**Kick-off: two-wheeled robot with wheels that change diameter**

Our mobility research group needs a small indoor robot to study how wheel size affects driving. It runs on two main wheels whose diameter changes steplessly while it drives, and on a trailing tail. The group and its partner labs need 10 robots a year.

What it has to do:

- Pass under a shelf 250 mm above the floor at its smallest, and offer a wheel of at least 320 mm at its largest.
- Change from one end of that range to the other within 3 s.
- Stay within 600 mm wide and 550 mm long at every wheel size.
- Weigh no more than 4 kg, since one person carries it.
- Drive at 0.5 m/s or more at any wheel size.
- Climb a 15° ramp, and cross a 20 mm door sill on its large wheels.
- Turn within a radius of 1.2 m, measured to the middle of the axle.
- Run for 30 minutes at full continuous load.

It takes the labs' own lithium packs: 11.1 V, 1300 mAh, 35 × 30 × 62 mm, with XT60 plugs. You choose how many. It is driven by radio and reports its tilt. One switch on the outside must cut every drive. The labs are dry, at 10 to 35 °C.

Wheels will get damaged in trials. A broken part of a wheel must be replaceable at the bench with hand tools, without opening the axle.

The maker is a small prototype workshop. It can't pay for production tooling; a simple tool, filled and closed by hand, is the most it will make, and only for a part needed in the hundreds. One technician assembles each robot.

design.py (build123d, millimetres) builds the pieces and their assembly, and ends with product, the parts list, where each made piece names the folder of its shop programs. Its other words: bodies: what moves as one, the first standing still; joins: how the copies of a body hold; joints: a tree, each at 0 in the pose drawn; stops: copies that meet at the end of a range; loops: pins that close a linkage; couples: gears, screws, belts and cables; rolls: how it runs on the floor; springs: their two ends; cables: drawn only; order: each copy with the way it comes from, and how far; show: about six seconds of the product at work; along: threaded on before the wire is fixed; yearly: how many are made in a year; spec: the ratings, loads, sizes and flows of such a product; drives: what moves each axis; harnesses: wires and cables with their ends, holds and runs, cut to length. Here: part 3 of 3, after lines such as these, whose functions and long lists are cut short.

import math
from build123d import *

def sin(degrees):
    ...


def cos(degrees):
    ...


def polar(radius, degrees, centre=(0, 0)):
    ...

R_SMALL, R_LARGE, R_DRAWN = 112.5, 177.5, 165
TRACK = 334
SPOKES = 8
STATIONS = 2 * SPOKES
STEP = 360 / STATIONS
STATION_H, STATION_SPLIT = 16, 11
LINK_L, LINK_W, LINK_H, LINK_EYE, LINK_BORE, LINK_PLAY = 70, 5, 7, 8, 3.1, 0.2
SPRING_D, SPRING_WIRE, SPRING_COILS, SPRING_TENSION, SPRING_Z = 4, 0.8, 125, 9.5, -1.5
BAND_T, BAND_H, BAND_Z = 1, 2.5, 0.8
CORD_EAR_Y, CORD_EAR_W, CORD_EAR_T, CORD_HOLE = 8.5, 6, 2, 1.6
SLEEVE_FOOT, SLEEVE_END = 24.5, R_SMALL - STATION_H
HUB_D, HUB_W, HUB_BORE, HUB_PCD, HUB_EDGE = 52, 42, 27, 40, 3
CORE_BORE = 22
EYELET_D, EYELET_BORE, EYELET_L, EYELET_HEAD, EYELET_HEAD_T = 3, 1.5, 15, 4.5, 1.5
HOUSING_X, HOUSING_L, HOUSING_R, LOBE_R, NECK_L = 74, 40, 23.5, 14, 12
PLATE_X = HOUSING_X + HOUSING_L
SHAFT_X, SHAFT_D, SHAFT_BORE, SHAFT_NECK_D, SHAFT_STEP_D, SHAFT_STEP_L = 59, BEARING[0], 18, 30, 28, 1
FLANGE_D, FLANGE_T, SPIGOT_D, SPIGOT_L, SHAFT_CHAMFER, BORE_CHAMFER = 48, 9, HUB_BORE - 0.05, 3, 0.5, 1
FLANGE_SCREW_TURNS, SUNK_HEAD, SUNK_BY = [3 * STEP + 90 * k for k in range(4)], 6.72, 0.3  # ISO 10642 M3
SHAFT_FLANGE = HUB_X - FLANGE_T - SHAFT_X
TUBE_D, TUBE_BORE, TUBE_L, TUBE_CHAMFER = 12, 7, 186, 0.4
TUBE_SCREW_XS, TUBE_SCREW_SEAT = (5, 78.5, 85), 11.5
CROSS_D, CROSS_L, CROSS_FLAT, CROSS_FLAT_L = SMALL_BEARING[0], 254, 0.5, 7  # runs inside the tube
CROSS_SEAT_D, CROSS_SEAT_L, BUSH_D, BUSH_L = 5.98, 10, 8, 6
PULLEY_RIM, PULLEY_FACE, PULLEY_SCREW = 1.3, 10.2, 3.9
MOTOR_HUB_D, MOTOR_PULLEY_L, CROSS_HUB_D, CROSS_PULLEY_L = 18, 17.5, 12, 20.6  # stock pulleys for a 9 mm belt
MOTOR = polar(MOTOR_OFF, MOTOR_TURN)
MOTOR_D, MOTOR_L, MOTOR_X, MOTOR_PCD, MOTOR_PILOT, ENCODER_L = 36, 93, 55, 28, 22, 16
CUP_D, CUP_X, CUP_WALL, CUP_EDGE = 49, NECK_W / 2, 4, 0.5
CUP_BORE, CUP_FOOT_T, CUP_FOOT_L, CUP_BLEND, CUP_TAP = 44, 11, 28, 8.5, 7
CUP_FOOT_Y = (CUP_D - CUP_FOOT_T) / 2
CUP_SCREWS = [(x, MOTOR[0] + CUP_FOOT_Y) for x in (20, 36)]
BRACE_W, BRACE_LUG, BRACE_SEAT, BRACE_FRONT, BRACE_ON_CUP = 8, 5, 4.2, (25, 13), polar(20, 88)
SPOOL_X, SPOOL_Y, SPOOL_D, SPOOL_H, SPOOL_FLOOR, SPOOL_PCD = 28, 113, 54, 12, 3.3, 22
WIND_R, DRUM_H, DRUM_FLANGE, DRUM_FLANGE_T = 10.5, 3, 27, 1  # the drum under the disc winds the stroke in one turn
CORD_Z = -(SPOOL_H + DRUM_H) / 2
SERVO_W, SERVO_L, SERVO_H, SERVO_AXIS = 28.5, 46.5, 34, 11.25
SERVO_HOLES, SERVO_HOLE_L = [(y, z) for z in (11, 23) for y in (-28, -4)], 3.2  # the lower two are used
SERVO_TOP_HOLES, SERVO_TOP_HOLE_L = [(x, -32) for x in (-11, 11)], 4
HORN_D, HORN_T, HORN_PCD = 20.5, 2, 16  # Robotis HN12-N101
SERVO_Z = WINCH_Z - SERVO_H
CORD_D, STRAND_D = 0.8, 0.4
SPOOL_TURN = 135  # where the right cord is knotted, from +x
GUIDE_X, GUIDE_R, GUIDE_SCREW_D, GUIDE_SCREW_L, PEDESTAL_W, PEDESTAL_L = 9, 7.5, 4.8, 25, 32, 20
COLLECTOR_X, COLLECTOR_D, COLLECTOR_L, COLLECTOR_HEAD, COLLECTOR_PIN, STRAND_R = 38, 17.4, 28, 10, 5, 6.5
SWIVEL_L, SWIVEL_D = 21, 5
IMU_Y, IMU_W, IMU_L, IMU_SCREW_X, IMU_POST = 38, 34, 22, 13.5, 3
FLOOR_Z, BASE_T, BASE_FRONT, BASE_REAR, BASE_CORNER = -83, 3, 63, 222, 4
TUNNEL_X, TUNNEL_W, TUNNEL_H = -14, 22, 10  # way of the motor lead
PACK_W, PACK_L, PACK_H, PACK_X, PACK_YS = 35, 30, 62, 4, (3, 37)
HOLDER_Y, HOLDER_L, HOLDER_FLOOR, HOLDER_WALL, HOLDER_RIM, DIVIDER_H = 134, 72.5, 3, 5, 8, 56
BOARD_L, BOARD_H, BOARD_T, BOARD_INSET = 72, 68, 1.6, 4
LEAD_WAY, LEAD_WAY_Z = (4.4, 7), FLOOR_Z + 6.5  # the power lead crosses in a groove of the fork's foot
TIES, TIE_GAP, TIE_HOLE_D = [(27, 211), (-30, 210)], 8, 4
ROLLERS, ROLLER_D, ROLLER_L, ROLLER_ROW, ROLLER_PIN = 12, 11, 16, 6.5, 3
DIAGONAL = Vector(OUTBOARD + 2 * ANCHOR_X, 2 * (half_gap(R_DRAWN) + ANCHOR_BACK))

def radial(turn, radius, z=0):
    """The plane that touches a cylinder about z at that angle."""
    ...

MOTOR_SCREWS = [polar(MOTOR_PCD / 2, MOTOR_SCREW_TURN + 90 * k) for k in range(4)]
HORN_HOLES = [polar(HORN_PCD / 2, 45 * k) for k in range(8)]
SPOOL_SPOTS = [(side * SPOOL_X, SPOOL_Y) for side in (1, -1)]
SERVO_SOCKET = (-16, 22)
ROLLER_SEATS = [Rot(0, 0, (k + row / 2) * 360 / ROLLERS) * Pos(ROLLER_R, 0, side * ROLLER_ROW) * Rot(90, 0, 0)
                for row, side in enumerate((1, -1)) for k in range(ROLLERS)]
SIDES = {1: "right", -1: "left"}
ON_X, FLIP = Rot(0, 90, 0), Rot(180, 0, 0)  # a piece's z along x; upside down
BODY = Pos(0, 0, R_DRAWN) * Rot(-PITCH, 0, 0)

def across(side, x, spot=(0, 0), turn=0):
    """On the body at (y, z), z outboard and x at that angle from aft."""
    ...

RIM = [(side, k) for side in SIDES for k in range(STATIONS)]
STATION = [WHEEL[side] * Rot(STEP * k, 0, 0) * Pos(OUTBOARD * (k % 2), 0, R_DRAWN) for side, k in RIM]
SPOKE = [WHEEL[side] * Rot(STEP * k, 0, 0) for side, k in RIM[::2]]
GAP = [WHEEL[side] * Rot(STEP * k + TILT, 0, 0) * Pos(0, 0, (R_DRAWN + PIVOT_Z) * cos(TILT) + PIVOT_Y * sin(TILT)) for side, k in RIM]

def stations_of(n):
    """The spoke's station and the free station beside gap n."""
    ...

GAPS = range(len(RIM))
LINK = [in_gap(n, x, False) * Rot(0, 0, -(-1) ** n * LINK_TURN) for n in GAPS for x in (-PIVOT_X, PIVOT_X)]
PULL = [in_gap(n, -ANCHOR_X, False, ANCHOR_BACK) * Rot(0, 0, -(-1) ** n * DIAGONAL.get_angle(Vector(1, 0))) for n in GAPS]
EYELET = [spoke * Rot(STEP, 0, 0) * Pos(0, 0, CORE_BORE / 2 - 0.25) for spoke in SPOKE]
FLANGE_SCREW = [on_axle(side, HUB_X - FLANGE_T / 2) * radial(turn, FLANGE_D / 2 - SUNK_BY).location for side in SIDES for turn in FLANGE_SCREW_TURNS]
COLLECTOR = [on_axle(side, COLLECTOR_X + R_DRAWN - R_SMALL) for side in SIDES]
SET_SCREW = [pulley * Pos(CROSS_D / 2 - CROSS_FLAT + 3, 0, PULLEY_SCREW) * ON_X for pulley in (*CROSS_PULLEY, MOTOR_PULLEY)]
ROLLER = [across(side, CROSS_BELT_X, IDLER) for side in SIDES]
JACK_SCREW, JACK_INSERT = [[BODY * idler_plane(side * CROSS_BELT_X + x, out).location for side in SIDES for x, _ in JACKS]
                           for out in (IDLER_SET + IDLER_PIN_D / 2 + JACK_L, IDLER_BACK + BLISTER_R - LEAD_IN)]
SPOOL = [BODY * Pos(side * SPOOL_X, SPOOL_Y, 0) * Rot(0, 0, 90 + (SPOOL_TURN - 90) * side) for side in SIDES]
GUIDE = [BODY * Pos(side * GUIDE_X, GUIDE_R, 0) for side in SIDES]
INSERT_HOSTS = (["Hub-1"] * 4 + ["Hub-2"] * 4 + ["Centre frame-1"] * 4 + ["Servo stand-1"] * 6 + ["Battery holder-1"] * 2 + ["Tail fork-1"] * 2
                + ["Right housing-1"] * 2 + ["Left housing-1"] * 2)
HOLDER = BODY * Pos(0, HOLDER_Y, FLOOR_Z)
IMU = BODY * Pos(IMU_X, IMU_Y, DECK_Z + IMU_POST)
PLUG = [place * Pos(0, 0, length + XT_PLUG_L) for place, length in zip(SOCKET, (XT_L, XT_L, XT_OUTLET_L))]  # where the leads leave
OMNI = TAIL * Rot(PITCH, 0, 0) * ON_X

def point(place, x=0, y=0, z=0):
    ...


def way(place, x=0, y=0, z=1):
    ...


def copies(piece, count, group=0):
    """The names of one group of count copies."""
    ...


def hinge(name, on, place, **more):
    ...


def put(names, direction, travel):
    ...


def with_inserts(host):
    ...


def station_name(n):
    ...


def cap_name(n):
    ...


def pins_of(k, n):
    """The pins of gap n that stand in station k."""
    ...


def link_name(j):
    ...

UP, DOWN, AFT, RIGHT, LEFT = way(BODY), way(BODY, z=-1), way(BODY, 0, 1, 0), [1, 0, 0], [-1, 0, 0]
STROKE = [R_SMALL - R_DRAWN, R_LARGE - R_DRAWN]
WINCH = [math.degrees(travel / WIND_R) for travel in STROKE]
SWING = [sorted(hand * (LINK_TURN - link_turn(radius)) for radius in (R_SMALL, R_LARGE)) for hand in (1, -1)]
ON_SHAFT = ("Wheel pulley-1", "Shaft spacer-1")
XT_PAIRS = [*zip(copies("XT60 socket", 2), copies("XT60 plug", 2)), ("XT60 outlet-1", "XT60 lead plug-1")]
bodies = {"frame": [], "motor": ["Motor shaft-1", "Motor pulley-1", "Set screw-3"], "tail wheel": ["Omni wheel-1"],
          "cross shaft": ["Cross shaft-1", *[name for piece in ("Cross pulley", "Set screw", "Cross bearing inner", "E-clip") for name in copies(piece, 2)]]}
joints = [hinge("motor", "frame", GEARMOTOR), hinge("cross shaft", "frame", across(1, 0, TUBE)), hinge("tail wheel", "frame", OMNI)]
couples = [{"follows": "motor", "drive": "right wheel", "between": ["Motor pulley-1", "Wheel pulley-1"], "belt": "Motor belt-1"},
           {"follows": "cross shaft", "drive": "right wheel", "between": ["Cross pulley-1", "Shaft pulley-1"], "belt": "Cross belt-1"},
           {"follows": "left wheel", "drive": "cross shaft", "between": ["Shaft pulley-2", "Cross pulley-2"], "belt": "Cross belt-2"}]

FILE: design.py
# The inserts are melted in by their knurls, the plugs are held by their sprung contacts, the strap closes by hook and loop and
# presses the packs to their wall, and the circlips go on with pliers
joins = [*[[f"Insert-{k + 1}", host, "press"] for k, host in enumerate(INSERT_HOSTS)],
         *[[f"Wheel bearing outer-{k + 1}", host, "glue"] for k, host in enumerate(("Right housing-1", "End plate-1", "Left housing-1", "End plate-2"))],
         *[[f"Cross bearing outer-{k}", f"End plate-{k}", "glue"] for k in (1, 2)],
         *[[name, "Front tube-1", "press"] for name in (*copies("Tube bush", 2), "Bumper-1")],
         *[[name, "Front tube-1", "clamp"] for name in ("Centre frame-1", "Right housing-1", "Left housing-1")],
         *[[name, "Winch deck-1", "glue"] for name in copies("Spool bearing outer", 2)],
         *[join for fixed, loose in XT_PAIRS for join in ([fixed, "Switch box-1", "glue"], [fixed, "Switch board-1", "solder"], [loose, fixed, "press"])],
         *[[name, host, "solder"] for name in copies("Link wire", 2) for host in ("Rocker switch-1", "Switch board-1")],
         ["Rocker switch-1", "Switch box-1", "snap"],
         ["Battery strap-1", "Battery holder-1", "tie"], *[[name, "Battery holder-1", "rests"] for name in copies("Battery", 2)]]
loops, springs, stops, cords = [], [], [], []

for k, seat in enumerate(ROLLER_SEATS):
    bodies[f"roller {k + 1}"] = [f"Omni roller-{k + 1}"]
    joints.append(hinge(f"roller {k + 1}", "tail wheel", OMNI * seat))

# Wheel, winch and main cord of each side
for i, (side, name) in enumerate(SIDES.items()):
    one = lambda *pieces: [f"{piece}-{i + 1}" for piece in pieces]
    bodies[f"{name} wheel"] = [*one("Wheel shaft", "Hub flange", "Hub", "Hub core", "Shaft pulley", "Circlip"), ON_SHAFT[i], *copies("Wheel bearing inner", 2, i),
                               *[copy for piece in ("Hub screw", "Flange screw", "Insert") for copy in copies(piece, 4, i)],
                               *[copy for piece in ("Spoke sleeve", "Spoke key", "Key screw", "Eyelet") for copy in copies(piece, SPOKES, i)]]
    bodies[f"{name} idler"] = one("Idler roller")
    bodies[f"{name} winch"] = [*one("Servo horn", "Spool", "Spool bearing inner"), *copies("Spool screw", 4, i)]
    bodies[f"{name} guide"] = one("Guide pulley")
    bodies[f"{name} collector"] = one("Collector", "Swivel eye", "Swivel pin")
    bodies[f"{name} swivel"] = one("Swivel barrel")
    joints += [hinge(f"{name} wheel", "frame", across(1, side * PLATE_X)),
               hinge(f"{name} idler", "frame", ROLLER[i]),
               hinge(f"{name} winch", "frame", SPOOL[i] * Rot(90 + 90 * side, 0, 0), range=WINCH),
               hinge(f"{name} guide", "frame", GUIDE[i]),
               {**hinge(f"{name} collector", f"{name} wheel", COLLECTOR[i], range=STROKE), "type": "slide"},
               hinge(f"{name} swivel", f"{name} collector", COLLECTOR[i])]
    couples.append({"follows": f"{name} collector", "drive": f"{name} winch", "ratio": math.radians(WIND_R), "cable": True})
    joins += [[*one("Hub core", "Hub"), "glue"], [*one("Swivel pin", "Collector"), "glue"], [*one("Circlip", "Wheel shaft"), "snap"],
              *[[eyelet_name, *one("Hub core"), "glue"] for eyelet_name in copies("Eyelet", SPOKES, i)]]
    # The cord leaves the drum's outer side and passes the guide pulley on its inner side.
    reach = Vector(SPOOL_X - GUIDE_X, SPOOL_Y - GUIDE_R)
    leave = reach.get_angle(Vector(1, 0)) - 180 + math.degrees(math.acos((WIND_R + GUIDE_R) / reach.length))
    route = [(f"{name} winch", polar(WIND_R, turn, SPOOL_SPOTS[0]), CORD_Z, turn - 90) for turn in range(SPOOL_TURN, 50, -40)]
    route += [("frame", polar(WIND_R, leave, SPOOL_SPOTS[0]), CORD_Z, leave - 90)]
    route += [("frame", polar(GUIDE_R, turn, (GUIDE_X, GUIDE_R)), 0, turn + 90) for turn in (leave + 180, 210, 270)]
    cords.append({"d": CORD_D, "finish": "light grey plastic", "through": [
        *[[body, point(BODY, side * x, y, z), way(BODY, side * cos(heading), sin(heading), 0)] for body, (x, y), z, heading in route],
        [f"{name} collector", point(COLLECTOR[i], z=-SWIVEL_L), way(COLLECTOR[i])]]})

# Stations, with the screws that close them
for n in GAPS:
    bodies[station_name(n)] = [f"Tread bar-{n + 1}", f"Tread-{n + 1}", cap_name(n), *copies("Cap screw", 2, n)]
    joins.append([f"Tread-{n + 1}", f"Tread bar-{n + 1}", "glue"])

# Spokes, each pulled in by one line, which is doubled through two holes of the collector, so that its strands share the load
for s, spoke in enumerate(SPOKE):
    i, name, side_name = s // SPOKES, station_name(2 * s), SIDES[RIM[2 * s][0]]
    bodies[name] += [*copies("Spoke rod", 2, s), f"Stop pin-{s + 1}", f"Rod pin-{s + 1}", f"Cord screw-{s + 1}"]
    joints.append({**hinge(name, f"{side_name} wheel", spoke * Pos(0, 0, SLEEVE_END), range=STROKE), "type": "slide"})
    couples.append({"follows": name, "drive": f"{side_name} collector", "ratio": 1, "cable": True})
    if s % SPOKES == 0:  # the other spokes meet their stops at the same moment
        stops += [{"joint": name, "at": at, "between": [f"{piece}-{s + 1}", f"Spoke sleeve-{s + 1}"]} for at, piece in zip(STROKE, ("Spoke cap", "Stop pin"))]
    joins += [[rod_name, f"Stop pin-{s + 1}", "glue"] for rod_name in copies("Spoke rod", 2, s)]
    for hand in (-1, 1):
        eye = spoke * Rot(-hand * STEP, 0, 0)
        mouth, ear = point(eye, z=HUB_D / 2), point(spoke, 0, hand * CORD_EAR_Y, R_DRAWN - STATION_H)
        rise = list((Vector(ear) - Vector(mouth)).normalized())
        cords.append({"d": STRAND_D, "finish": "light grey plastic", "through": [
            [f"{side_name} collector", point(eye, COLLECTOR_X - STROKE[0] + COLLECTOR_HEAD - TRACK / 2, 0, STRAND_R), way(eye, 1, 0, 0)],
            [f"{side_name} wheel", point(eye, -2, 0, SHAFT_BORE / 2 - 0.5), way(eye, 1, 0, 0)],
            [f"{side_name} wheel", point(eye, z=CORE_BORE / 2), way(eye)],
            [f"{side_name} wheel", mouth, rise], [name, ear, rise]]})

# Parallelograms: two links on each spoke's station carry the free station; spring and band pull on the long diagonal
for n in GAPS:
    ends = [station_name(k) for k in stations_of(n)]
    for j in (2 * n, 2 * n + 1):
        name = link_name(j)
        bodies[name] = [f"Link-{j + 1}"]
        joints.append(hinge(name, ends[0], LINK[j], range=SWING[n % 2]))
        if j % 4 == 0:
            joints.append(hinge(ends[1], name, LINK[j] * Pos(LINK_L, 0, 0), range=SWING[1]))
        else:
            loops.append({"between": [name, ends[1]], "at": point(LINK[j], LINK_L), "axis": way(LINK[j])})
    for k in stations_of(n):
        bodies[station_name(k)] += pins_of(k, n)
        joins += [[pin, cap_name(k), "press"] for pin in pins_of(k, n)]
    for piece, z in (("Rim spring", SPRING_Z), ("Rim band", BAND_Z + BAND_H / 2)):
        bodies[link_name(2 * n + n % 2)].append(f"{piece}-{n + 1}")
        springs.append({"copy": f"{piece}-{n + 1}", "from": [ends[0], point(PULL[n], z=z)], "to": [ends[1], point(PULL[n], DIAGONAL.length, 0, z)]})


def with_pins(k):
    """A cap with its six pins, pressed home on the bench."""
    pins = [put(pins_of(k, n), way(GAP[n]), 8) for n in GAPS if k in stations_of(n)]
    return [{"group": f"cap {k + 1}", "steps": [{"put": [cap_name(k)]}, *pins]}, put(f"@cap {k + 1}", way(STATION[k]), 20)]


def wheel_steps(i):
    """One wheel, built on its hub."""
    out, inboard = (RIGHT, LEFT) if i == 0 else (LEFT, RIGHT)
    spokes, rim = range(SPOKES * i, SPOKES * (i + 1)), range(STATIONS * i, STATIONS * (i + 1))
    steps = [*with_inserts(f"Hub-{i + 1}"), put(f"Hub core-{i + 1}", out, 45)]
    for s in spokes:
        first, second = copies("Spoke rod", 2, s)
        steps += [{"put": [f"Eyelet-{s + 1}"], "path": [[(EYELET_L + 2) * v for v in way(EYELET[s], z=-1)], [HUB_W * v for v in out]]},
                  {"group": f"spoke {s + 1}", "steps": [{"put": [f"Stop pin-{s + 1}"]}, put(first, inboard, 10), put(second, out, 10),
                                                        put(f"Spoke sleeve-{s + 1}", way(SPOKE[s]), 150)]},
                  put(f"@spoke {s + 1}", way(SPOKE[s]), 20), put(f"Spoke key-{s + 1}", out, 10), put(f"Key screw-{s + 1}", out, 12),
                  *with_pins(2 * s), put(f"Rod pin-{s + 1}", out, 55), put(f"Cord screw-{s + 1}", way(SPOKE[s]), 15), *with_pins(2 * s + 1)]
    for n in rim:  # spring and band are stretched with a hook and dropped over their pins
        steps += [put(names, way(GAP[n]), 20) for names in (copies("Link", 2, n), f"Rim spring-{n + 1}", f"Rim band-{n + 1}")]
    for n in rim:
        steps += [put(f"Tread bar-{n + 1}", way(STATION[n]), 20), *[put(screw, way(STATION[n], z=-1), 14) for screw in copies("Cap screw", 2, n)],
                  put(f"Tread-{n + 1}", way(STATION[n]), 10)]
    return [*steps, put(f"Hub flange-{i + 1}", inboard, 20), put(copies("Hub screw", 4, i), inboard, 18)]


def axle_steps(i):
    """Housing, shaft and belt of one side."""
    out, inboard, k = *((RIGHT, LEFT) if i == 0 else (LEFT, RIGHT)), i + 1
    shell, jack = ("Right housing-1", "Left housing-1")[i], way(JACK_SCREW[2 * i])
    return [{"group": f"housing {k}", "steps": [
                *with_inserts(shell), put([f"Wheel bearing inner-{2 * k - 1}", f"Wheel bearing outer-{2 * k - 1}"], inboard, 12),
                {"group": f"idler {k}", "steps": [{"put": [f"Idler pin-{k}"]}, put(f"Idler roller-{k}", out, 16)]},
                {"put": [f"@idler {k}"], "path": [[-8.5 * v for v in jack], [HOUSING_L * v for v in out]]}, put(copies("Jack screw", 2, i), jack, 12)]},
            put(f"@housing {k}", out, 70), put([f"Tube screw-{k + 2}", f"Tube screw-{k + 4}"], UP, 15), put([f"Clamp screw-{k + 2}", f"Clamp screw-{k + 4}"], DOWN, 25),
            {"group": f"shaft {k}", "steps": [
                {"put": [f"End plate-{k}"]}, put([f"Wheel bearing inner-{2 * k}", f"Wheel bearing outer-{2 * k}"], out, 12),
                put([f"Cross bearing inner-{k}", f"Cross bearing outer-{k}"], out, 12), put(f"Wheel shaft-{k}", out, 70),
                put(f"Shaft pulley-{k}", inboard, 60), *([put("Shaft spacer-1", inboard, 25)] if i else [])]},
            # The slack belt is looped over both pulleys, and they slide in together, each on its shaft, past the idler, which is backed off
            put([f"@shaft {k}", f"Cross pulley-{k}"], out, 70), {"put": [f"Cross belt-{k}"], "in_place": "wound"},
            put(copies("Plate screw", 3, i), out, 20), put(f"Set screw-{k}", way(SET_SCREW[i]), 15), put(f"E-clip-{k}", UP, 20),
            # The motor belt is hung on the motor's pulley, with the motor slid toward the axle, and the wheel pulley slides into it, open end first
            *([] if i else [{"put": ["Motor belt-1"], "in_place": "wound"}, put("Wheel pulley-1", inboard, 18)]), put(f"Circlip-{k}", inboard, 8)]


def on_base(host, direction=UP):
    return [{"group": host.lower(), "steps": with_inserts(f"{host}-1")}, put(f"@{host.lower()}", direction, 90)]


# Set screws and all screws that go into metal take medium threadlocker. The servos' screws are tightened once the spools have centred them.
# The lines are set with the wheel open on its stops: each is drawn taut by a weight of 100 g, and clamped under its screw.
order = [
    {"put": ["Base plate-1"]}, *on_base("Servo stand"), *on_base("Centre frame"), *on_base("Battery holder"), put("Motor cup-1", UP, 90),

    put(copies("Floor screw", 6), DOWN, 12), put(copies("Toe screw", 2), DOWN, 35),
    put(["Gearmotor-1", "Encoder cap-1", "Motor shaft-1"], LEFT, 120), put(copies("Motor screw", 4), RIGHT, 12),
    put("Motor pulley-1", RIGHT, 20), put("Set screw-3", way(SET_SCREW[2]), 25),
    *[step for i, out in enumerate((RIGHT, LEFT)) for step in (
        put([f"Servo-{i + 1}", f"Servo horn-{i + 1}"], UP, 50), put(f"Side plate-{i + 1}", out, 40),
        put(copies("Side screw", 2, i) + copies("Servo screw", 2, i), out, 12),
        put([f"Guide pulley-{i + 1}", f"Guide race-{i + 1}"], UP, 25), put(f"Guide screw-{i + 1}", UP, 20))],
    put("Inertial board-1", UP, 15), put(copies("Sensor screw", 2), UP, 12),
    put("Control board-1", LEFT, 45), put(copies("Board screw", 4), LEFT, 12),
    {"group": "deck", "steps": [{"put": ["Winch deck-1"]}, *[put([f"Spool bearing inner-{k}", f"Spool bearing outer-{k}"], UP, 10) for k in (1, 2)]]},
    put("@deck", UP, 20), put(copies("Deck screw", 2), UP, 12), put(copies("Spool", 2), UP, 15), put(copies("Spool screw", 8), UP, 22),
    put(copies("Servo top screw", 4), UP, 12),
    {"group": "switch", "steps": [
        {"put": ["Switch box-1"]}, put("Rocker switch-1", RIGHT, 25), put(copies("Link wire", 2), LEFT, 15),
        {"group": "switch board", "steps": [{"put": ["Switch board-1"]}, put([fixed for fixed, _ in XT_PAIRS], RIGHT, 10)]}, put("@switch board", LEFT, 12)]},
    put("@switch", RIGHT, 20), put(copies("Box screw", 2), RIGHT, 25),
    put("Battery-1", RIGHT, 45), put("Battery-2", UP, 80), {"put": ["Battery strap-1"], "in_place": "wound"},
    put(copies("XT60 plug", 2), UP, 15), put("XT60 lead plug-1", DOWN, 12),
    *on_base("Tail fork", AFT), put(copies("Floor screw", 2, 3), DOWN, 12),
    {"group": "tube", "steps": [{"put": ["Front tube-1"]}, put("Tube bush-1", RIGHT, 12), put("Tube bush-2", LEFT, 12)]},
    put("@tube", RIGHT, 120), put(copies("Tube screw", 2), UP, 15), put(copies("Clamp screw", 2), DOWN, 25),
    put("Bumper-1", LEFT, 60), put("Cross shaft-1", RIGHT, 225),
    *axle_steps(0), *axle_steps(1),
    # With the brace in place the motor is drawn back to 60 N of belt tension
    put("Belt brace-1", UP, 30), put(["Brace screw-1", "Cup screw-1"], RIGHT, 25),
    *[step for i, (out, inboard) in enumerate(((RIGHT, LEFT), (LEFT, RIGHT))) for step in (
        {"group": f"collector {i + 1}", "steps": [{"put": [f"Collector-{i + 1}"]}, put([f"Swivel eye-{i + 1}", f"Swivel barrel-{i + 1}"], inboard, 12),
                                                  put(f"Swivel pin-{i + 1}", way(COLLECTOR[i], 1, 0, 0), 20)]},
        put(f"@collector {i + 1}", out, 85), {"group": f"wheel {i + 1}", "steps": wheel_steps(i)}, put(f"@wheel {i + 1}", out, 30),
        *[put(f"Flange screw-{k + 1}", way(FLANGE_SCREW[k]), 18) for k in range(4 * i, 4 * i + 4)])],
    {"group": "tail wheel", "steps": [{"put": ["Omni wheel-1", *copies("Omni roller", 2 * ROLLERS)]}, put("Tail sleeve-1", RIGHT, 35)]},
    put("@tail wheel", AFT, 70), put("Tail washer-1", RIGHT, 10), put("Tail screw-1", RIGHT, 50),
    put("Tail washer-2", LEFT, 10), put("Tail nut-1", LEFT, 10),
]


# ---------------------------------------------------------------- wiring
# VBAT  11.1 V from two packs, each over its own 6 A fuse and ideal diode on the switch board, then the rocker switch, which cuts every drive, to J1; 5 A
# +12V  VBAT behind the 5 A fuse: motor bridge (2.2 A; it chops at 3.5 A, in reverse at 1.3 A), two servos (0.5 A each, limited to 0.8 A), controller
# +3V3  from the controller's regulator, 0.1 A: encoder, bus transceiver, inertial board
# Gear motor: driver U1 with Q1 to Q4, J2.1 and J2.4, and its encoder: controller inputs, the other pins of J2, both by the motor lead
# Winch servos with their own drivers and encoders: RS-485 transceiver U2, TVS arrays D3 and D4, J3 and J4, by the servo leads
# Inertial board: controller's I2C, J5, by the sensor lead

def led_by(*spots):
    return [point(BODY, *spot) for spot in spots]


def unit_end(copy, by, place, row=(1, 0, 0), **more):
    """A lead's end on a bought unit; it leaves along the z of place."""
    return {"on": copy, "by": by, "at": point(place), "out": way(place), "row": way(place, *row), **more}


def board_end(ref, **more):
    return {"board": "Control board-1", "ref": ref, **more}


def xt60_end(k):
    return unit_end(XT_PAIRS[k][0], "XT60", PLUG[k], (0, -1, 0), drawn=XT_PAIRS[k][1])


def taped(copy, *spot):
    return {"tape": {"by": "tape", "on": copy, "at": point(BODY, *spot), "along": way(BODY, 0, 1, 0)}}


def lead(name, after, first, last, via, cores, cover=None, holds=None):
    """A harness of one run, pin to pin."""
    return {"name": name, "after": after, "ends": {"a": first, "b": last}, "holds": holds or {},
            "runs": [{"via": ["a", *via, "b"], **({"cover": cover} if cover else {})}],
            "wires": [[net, f"a.{k + 1}", f"b.{k + 1}", size, amps] for k, (net, size, amps) in enumerate(cores)]}


PACK_CORES, POWER_CORES = [[("GND", f"{size} silicone black", 5), ("VBAT", f"{size} silicone red", 5)] for size in ("AWG18", "AWG16")]
MOTOR_CORES = [("M2", "AWG22 white", 3.5), ("GND", "AWG26 black", 0.01), ("ENC_A", "AWG26 yellow", 0.01),
               ("M1", "AWG22 red", 3.5), ("+3V3", "AWG26 blue", 0.01), ("ENC_B", "AWG26 green", 0.01)]
SERVO_CORES = [("GND", "AWG22 black", 1), ("+12V", "AWG22 red", 1), ("BUS_A", "AWG26 white", 0.05), ("BUS_B", "AWG26 grey", 0.05)]
SENSOR_CORES = [("GND", "AWG28 black", 0.02), ("+3V3", "AWG28 red", 0.02), ("SDA", "AWG28 blue", 0.01), ("SCL", "AWG28 yellow", 0.01)]
PACK_LOOPS = [(85, (38, 167, 13)), (85, (33, 192, 16))]

harnesses = [
    *[lead(f"Battery lead {k + 1}", "XT60 lead plug-1",
           unit_end(f"Battery-{k + 1}", "lead", HOLDER * Pos(PACK_X + PACK_W / 2, y + PACK_L / 2, HOLDER_FLOOR + PACK_H), (0, 1 - 2 * k, 0), pitch=3),
           xt60_end(k), [length, *led_by(top)], PACK_CORES) for k, (y, (length, top)) in enumerate(zip(PACK_YS, PACK_LOOPS))],
    lead("Power lead", "XT60 lead plug-1", xt60_end(2), board_end("J1"),
         [31, "tie 1", 61.5, *led_by((16, 209.5, LEAD_WAY_Z), (-16, 209.5, LEAD_WAY_Z)), "tie 2", 80, *led_by((-46, 200, -76), (-53, 170, -68))], POWER_CORES,
         holds={f"tie {k + 1}": {"tie": "Base plate-1", "at": point(BODY, *spot, FLOOR_Z + 3), "along": LEFT} for k, spot in enumerate(TIES)}),
    lead("Motor lead", "Gearmotor-1",
         unit_end("Encoder cap-1", "lead", BODY * Pos(MOTOR_X - MOTOR_L - ENCODER_L / 2, MOTOR[0], MOTOR[1] - MOTOR_D / 2 + 0.5) * FLIP, pitch=1.6),
         board_end("J2", after="Board screw-1"),
         [95, *led_by((-42, 50, -72), (-25, 50, -78), (TUNNEL_X, 62, -78), (TUNNEL_X, 80, -78)), "tape",
          125, *led_by((-20, 122, -76), (-26, 133.5, -74), (-46, 141, -58), (-47, 145, -24))], MOTOR_CORES, "twisted",
         taped("Base plate-1", -16, 100, FLOOR_Z + 2.2)),
    *[lead(f"Servo lead {i + 1}", "Board screw-1",
           unit_end(f"Servo-{i + 1}", "JST EH 4", across(-side, SERVO_W / 2 - SPOOL_X, (SPOOL_Y + SERVO_SOCKET[0], SERVO_Z + SERVO_SOCKET[1]), 90)),
           board_end(ref, keyed="either socket serves: both lie on one bus"),
           [length, *led_by((3 * side, 112, z), (0, 125, z), (-14, 130, z), (-28, 132, z), (-38, 146, z), (-44, y, z))], SERVO_CORES, "twisted")
      for i, (side, ref, y, z, length) in enumerate(((1, "J3", 174, -29, 140), (-1, "J4", 159, -37, 125)))],
    lead("Sensor lead", "Deck screw-1", unit_end("Inertial board-1", "JST SH 4", IMU * Pos(0, IMU_L / 2, BOARD_T + 1.5) * Rot(-90, 0, 0)), board_end("J5"),
         [70, *led_by((-4, 76, -7), (-6, 95, -16)), "tape", 115, *led_by((-18, 130, -21), (-37, 144, -24), (-40, 175, -23), (-42, 190, -34))], SENSOR_CORES, "twisted",
         taped("Servo-2", SERVO_W / 2 - SPOOL_X + 1.2, SPOOL_Y + 3, -21)),
]


# ---------------------------------------------------------------- parts list

def made(material, finish, *names, **more):
    return {name: {"folder": name.lower().replace(" ", "_"), "material": material, "finish": finish, **more} for name in names}


def bought(what, *names, **more):
    return {name: {"bought": what, **more} for name in names}


def tapped(d, start, end):
    return {"male": False, "d": d, "pitch": {2: 0.4, 2.5: 0.45, 3: 0.5}[d], "from": list(start), "to": list(end)}


def pulley_thread(hub_d):
    return [tapped(3, (hub_d / 2, 0, PULLEY_SCREW), (CROSS_D / 2, 0, PULLEY_SCREW))]


GEARMOTOR_NAME = "DC gear motor 36 mm, 12 V 20 W, 51:1, 157 rpm, 0.9 N m, with Hall encoder"
SERVO_NAME = "bus servo 12 V, RS-485, 4.1 N m stall, 46 rpm, absolute encoder (Dynamixel XM430-W350 with its horn)"
OMNI_NAME = "omni wheel 4 inch, two rows of 12 rollers"
GUIDE_NAME = "V-groove ball bearing pulley V625ZZ 5 x 16 x 5, 670 N static"
SWIVEL_NAME = "ball-bearing swivel, 400 N"
BATTERY_NAME = "lithium-polymer battery 3S 11.1 V 1300 mAh with balance plug, thermistor and protection board (10 A cut-out)"
CUP_THREADS = [tapped(3, (CUP_WALL, *BRACE_ON_CUP), (0, *BRACE_ON_CUP)),
               *[tapped(3, *[(x - MOTOR_X, CUP_FOOT_Y, FLOOR_Z - MOTOR[1] + up) for up in (0, CUP_TAP)]) for x, _ in CUP_SCREWS]]
SHAFT_THREADS = [tapped(3, *[radial(turn, d / 2, SHAFT_FLANGE + FLANGE_T / 2).origin for d in (SPIGOT_D, SHAFT_BORE)]) for turn in FLANGE_SCREW_TURNS]

pieces = {
    **made("PETG", "#f1eee6 plastic", "Tread bar", "Spoke cap", "Station cap", "Link", "Centre frame", "End plate", "Belt brace", "Wheel pulley",
           "Shaft pulley", "Shaft spacer", "Right housing", "Left housing"),
    **made("PETG", "#1e2024 plastic", "Spoke sleeve", "Spoke key", "Hub core", "Servo stand", "Side plate", "Winch deck", "Battery holder", "Tail fork"),
    **made("PETG", "#9c9a9c plastic", "Hub"),
    **made("aluminium 6061-T6", "aluminium", "Motor cup", threads=CUP_THREADS),
    **made("acetal (POM)", "white plastic", "Idler roller"),
    **made("PETG", "#1462b4 plastic", "Collector", "Switch box"),
    **made("resin", "#d2d2da plastic", "Spool"),
    **made("rubber NR", "#38383e rubber", "Tread"),
    **made("spring steel", "blackened steel", "Rim spring"),
    **made("aluminium 7075-T6", "black anodised", "Spoke rod"),
    **made("aluminium 6061-T6", "black anodised", "Hub flange", "Base plate"),
    **made("aluminium 6061-T6", "black anodised", "Wheel shaft", threads=SHAFT_THREADS),
    **made("aluminium 7075-T6", "aluminium", "Front tube",
           threads=[tapped(2.5, (TUBE_D / 2, 0, side * x), (TUBE_BORE / 2, 0, side * x)) for x in TUBE_SCREW_XS for side in SIDES]),
    **made("stainless steel 303", "stainless steel", "Cross shaft"),
    **made("brass C360", "brass", "Tail sleeve"),
    **made("copper", "copper", "Link wire"),
    **made("FR4", "green", "Control board", "Switch board"),
    **bought(GEARMOTOR_NAME, "Gearmotor", finish="steel", grams=345, threads=[tapped(3, (*spot, 0), (*spot, -6)) for spot in MOTOR_SCREWS]),
    **bought(GEARMOTOR_NAME, "Encoder cap", finish="black plastic", grams=12),
    **bought(GEARMOTOR_NAME, "Motor shaft", finish="steel", grams=7),
    **bought(SERVO_NAME, "Servo", finish="black plastic", grams=79,
             threads=[tapped(2.5, (side * SERVO_W / 2, y, z), (side * (SERVO_W / 2 - SERVO_HOLE_L), y, z)) for side in SIDES for y, z in SERVO_HOLES]
             + [tapped(2.5, (*spot, SERVO_H), (*spot, SERVO_H - SERVO_TOP_HOLE_L)) for spot in SERVO_TOP_HOLES]),
    **bought(SERVO_NAME, "Servo horn", finish="black anodised", grams=3, threads=[tapped(2, (*spot, 0), (*spot, -HORN_T)) for spot in HORN_HOLES]),
    **bought(OMNI_NAME, "Omni wheel", finish="#4a4846 plastic", material="ABS", grams=62),
    **bought(OMNI_NAME, "Omni roller", finish="#2f7a6c plastic", grams=1.7),
    **bought(GUIDE_NAME, "Guide pulley", "Guide race", finish="steel", material="bearing steel 100Cr6"),
    **bought(SWIVEL_NAME, "Swivel barrel", "Swivel eye", finish="steel", material="stainless steel 304"),
    **bought("timing pulley 3MGT, 16 teeth, bore 6, 17.5 long", "Motor pulley", finish="black anodised", material="aluminium 6061-T6",
             threads=pulley_thread(MOTOR_HUB_D)),
    **bought("timing pulley 3MGT, 18 teeth, bore 6, 20.6 long", "Cross pulley", finish="aluminium", material="aluminium 6061-T6",
             threads=pulley_thread(CROSS_HUB_D)),
    **bought("timing belt GT3 225-3MGT-9, glass cord, 180 N working tension", "Motor belt", finish="white rubber", material="TPU", grams=5),
    **bought("timing belt GT3 153-3MGT-9, glass cord, 180 N working tension", "Cross belt", finish="#d8c8a0 rubber", material="TPU", grams=3.5),
    **bought("latex band, 60 mm flat length, 2.5 x 1", "Rim band", finish="#cdb488 rubber", material="rubber NR"),
    **bought(f"plain bush {CROSS_D} x {BUSH_D} x {BUSH_L}, bore E10 once pressed in", "Tube bush", finish="dark grey plastic", material="acetal (POM)"),
    **bought("rubber sleeve 11.5 x 17 x 19", "Bumper", finish="black rubber", material="rubber EPDM"),
    **bought("ceramic thread-guide eyelet 3 x 1.5 x 15, polished, both mouths radiused", "Eyelet", finish="white plastic", grams=0.36),
    **bought("circlip DIN 471 25 x 1.2", "Circlip", finish="blackened steel", material="spring steel", flexible=True),
    **bought(BATTERY_NAME, "Battery", finish="#a01e32 plastic", grams=115),
    **bought("hook-and-loop strap 8 x 250", "Battery strap", finish="black fabric", material="fabric", grams=2),
    **bought("inertial sensor module BNO085, 3.3 V, I2C", "Inertial board", finish="#e6b4be plastic", grams=3),
    **bought("XT60 connector, male", "XT60 socket", "XT60 lead plug", finish="#e6a830 plastic", grams=3),
    **bought("XT60 connector, female", "XT60 plug", "XT60 outlet", finish="#e6a830 plastic", grams=4),
    **bought("SWITCH rocker", "Rocker switch"),
    **bought("BEARING 6805", "Wheel bearing inner", "Wheel bearing outer"),
    **bought("BEARING 686", "Cross bearing inner", "Cross bearing outer"),
    **bought("ball bearing 6705, 25 x 32 x 4", "Spool bearing inner", "Spool bearing outer", finish="steel", material="bearing steel 100Cr6"),
    **bought("ISO2338 3x12", "Pivot pin"), **bought("ISO2338 2x12", "Anchor pin"), **bought("ISO2338 3x20", "Idler pin"),
    **bought("ISO2338 1.5x18", "Stop pin", "Rod pin"), **bought("ISO2338 1.5x16", "Swivel pin"),
    **bought("TAPPING 2.2x6.5", "Key screw", "Cord screw", finish="blackened steel"),
    **bought("TAPPING 2.2x9.5", "Cap screw", "Sensor screw", "Box screw", finish="blackened steel"), **bought("TAPPING 2.2x16", "Plate screw"),
    **bought("TAPPING 2.9x9.5", "Board screw"), **bought("TAPPING 2.9x13", "Brace screw", "Clamp screw"), **bought("TAPPING 4.8x25", "Guide screw"),
    **bought("ISO7380 M3x8", "Floor screw", "Motor screw", "Cup screw", "Side screw", finish="blackened steel"),
    **bought("ISO7380 M3x10", "Deck screw", finish="blackened steel"), **bought("ISO7380 M3x30", "Toe screw", finish="blackened steel"),
    **bought("ISO7380 M2.5x6", "Servo screw", finish="blackened steel"), **bought("ISO7380 M2.5x8", "Tube screw", "Servo top screw", finish="blackened steel"),
    **bought("ISO4762 M2x12", "Spool screw", finish="blackened steel"), **bought("ISO4762 M3x14", "Hub screw"), **bought("ISO4762 M4x45", "Tail screw"),
    **bought("ISO10642 M3x14", "Flange screw"), **bought("ISO4026 M3x3", "Set screw"), **bought("ISO4026 M3x8", "Jack screw"),
    **bought("INSERT M3x5", "Insert"), **bought("DIN6799 4", "E-clip"),
    **bought("ISO7089 M4", "Tail washer"), **bought("ISO10511 M4", "Tail nut"),
}

product = {
    "name": "Two-wheeled robot with variable-diameter wheels",
    "yearly": 10,
    "pieces": pieces, "bodies": bodies, "joins": joins, "joints": joints, "stops": stops, "loops": loops, "couples": couples, "springs": springs,
    # At 11.1 V. The wheels' peak is that at the driver's 3.5 A, and pulls the motor belt with 168 N. Backward the driver allows 1.3 N m,
    # less than the body's weight holds the tail down with. A winch needs 0.55 N m at most to hold, and 0.78 N m to wind.
    "drives": [{"joint": "right wheel", "by": ["Gearmotor-1", "Motor shaft-1"], "rated": 2.3, "peak": 3.6, "speed": 310},
               *[{"joint": f"{name} winch", "by": [f"Servo-{i + 1}", f"Servo horn-{i + 1}"], "rated": 0.8, "peak": 3.8, "speed": 258}
                 for i, name in enumerate(SIDES.values())]],
    "rolls": {"along": [0, -1, 0], "driven_by": "right wheel",
              "wheels": [["right wheel", *copies("Tread", STATIONS)], ["left wheel", *copies("Tread", STATIONS, 1)],
                         ["tail wheel", *copies("Omni roller", 2 * ROLLERS)]]},
    "cables": cords, "harnesses": harnesses,
    "order": order,
    "show": [{"move": {"right winch": WINCH[0], "left winch": WINCH[0]}, "seconds": 1.8},
             {"move": {"right wheel": 180}, "seconds": 1.2},
             {"move": {"right winch": 0}, "seconds": 1.8},
             {"move": {"left winch": 0, "right wheel": 0}, "seconds": 1.8}],
    "spec": {"grams": 3000, "volts": 11.1},
}
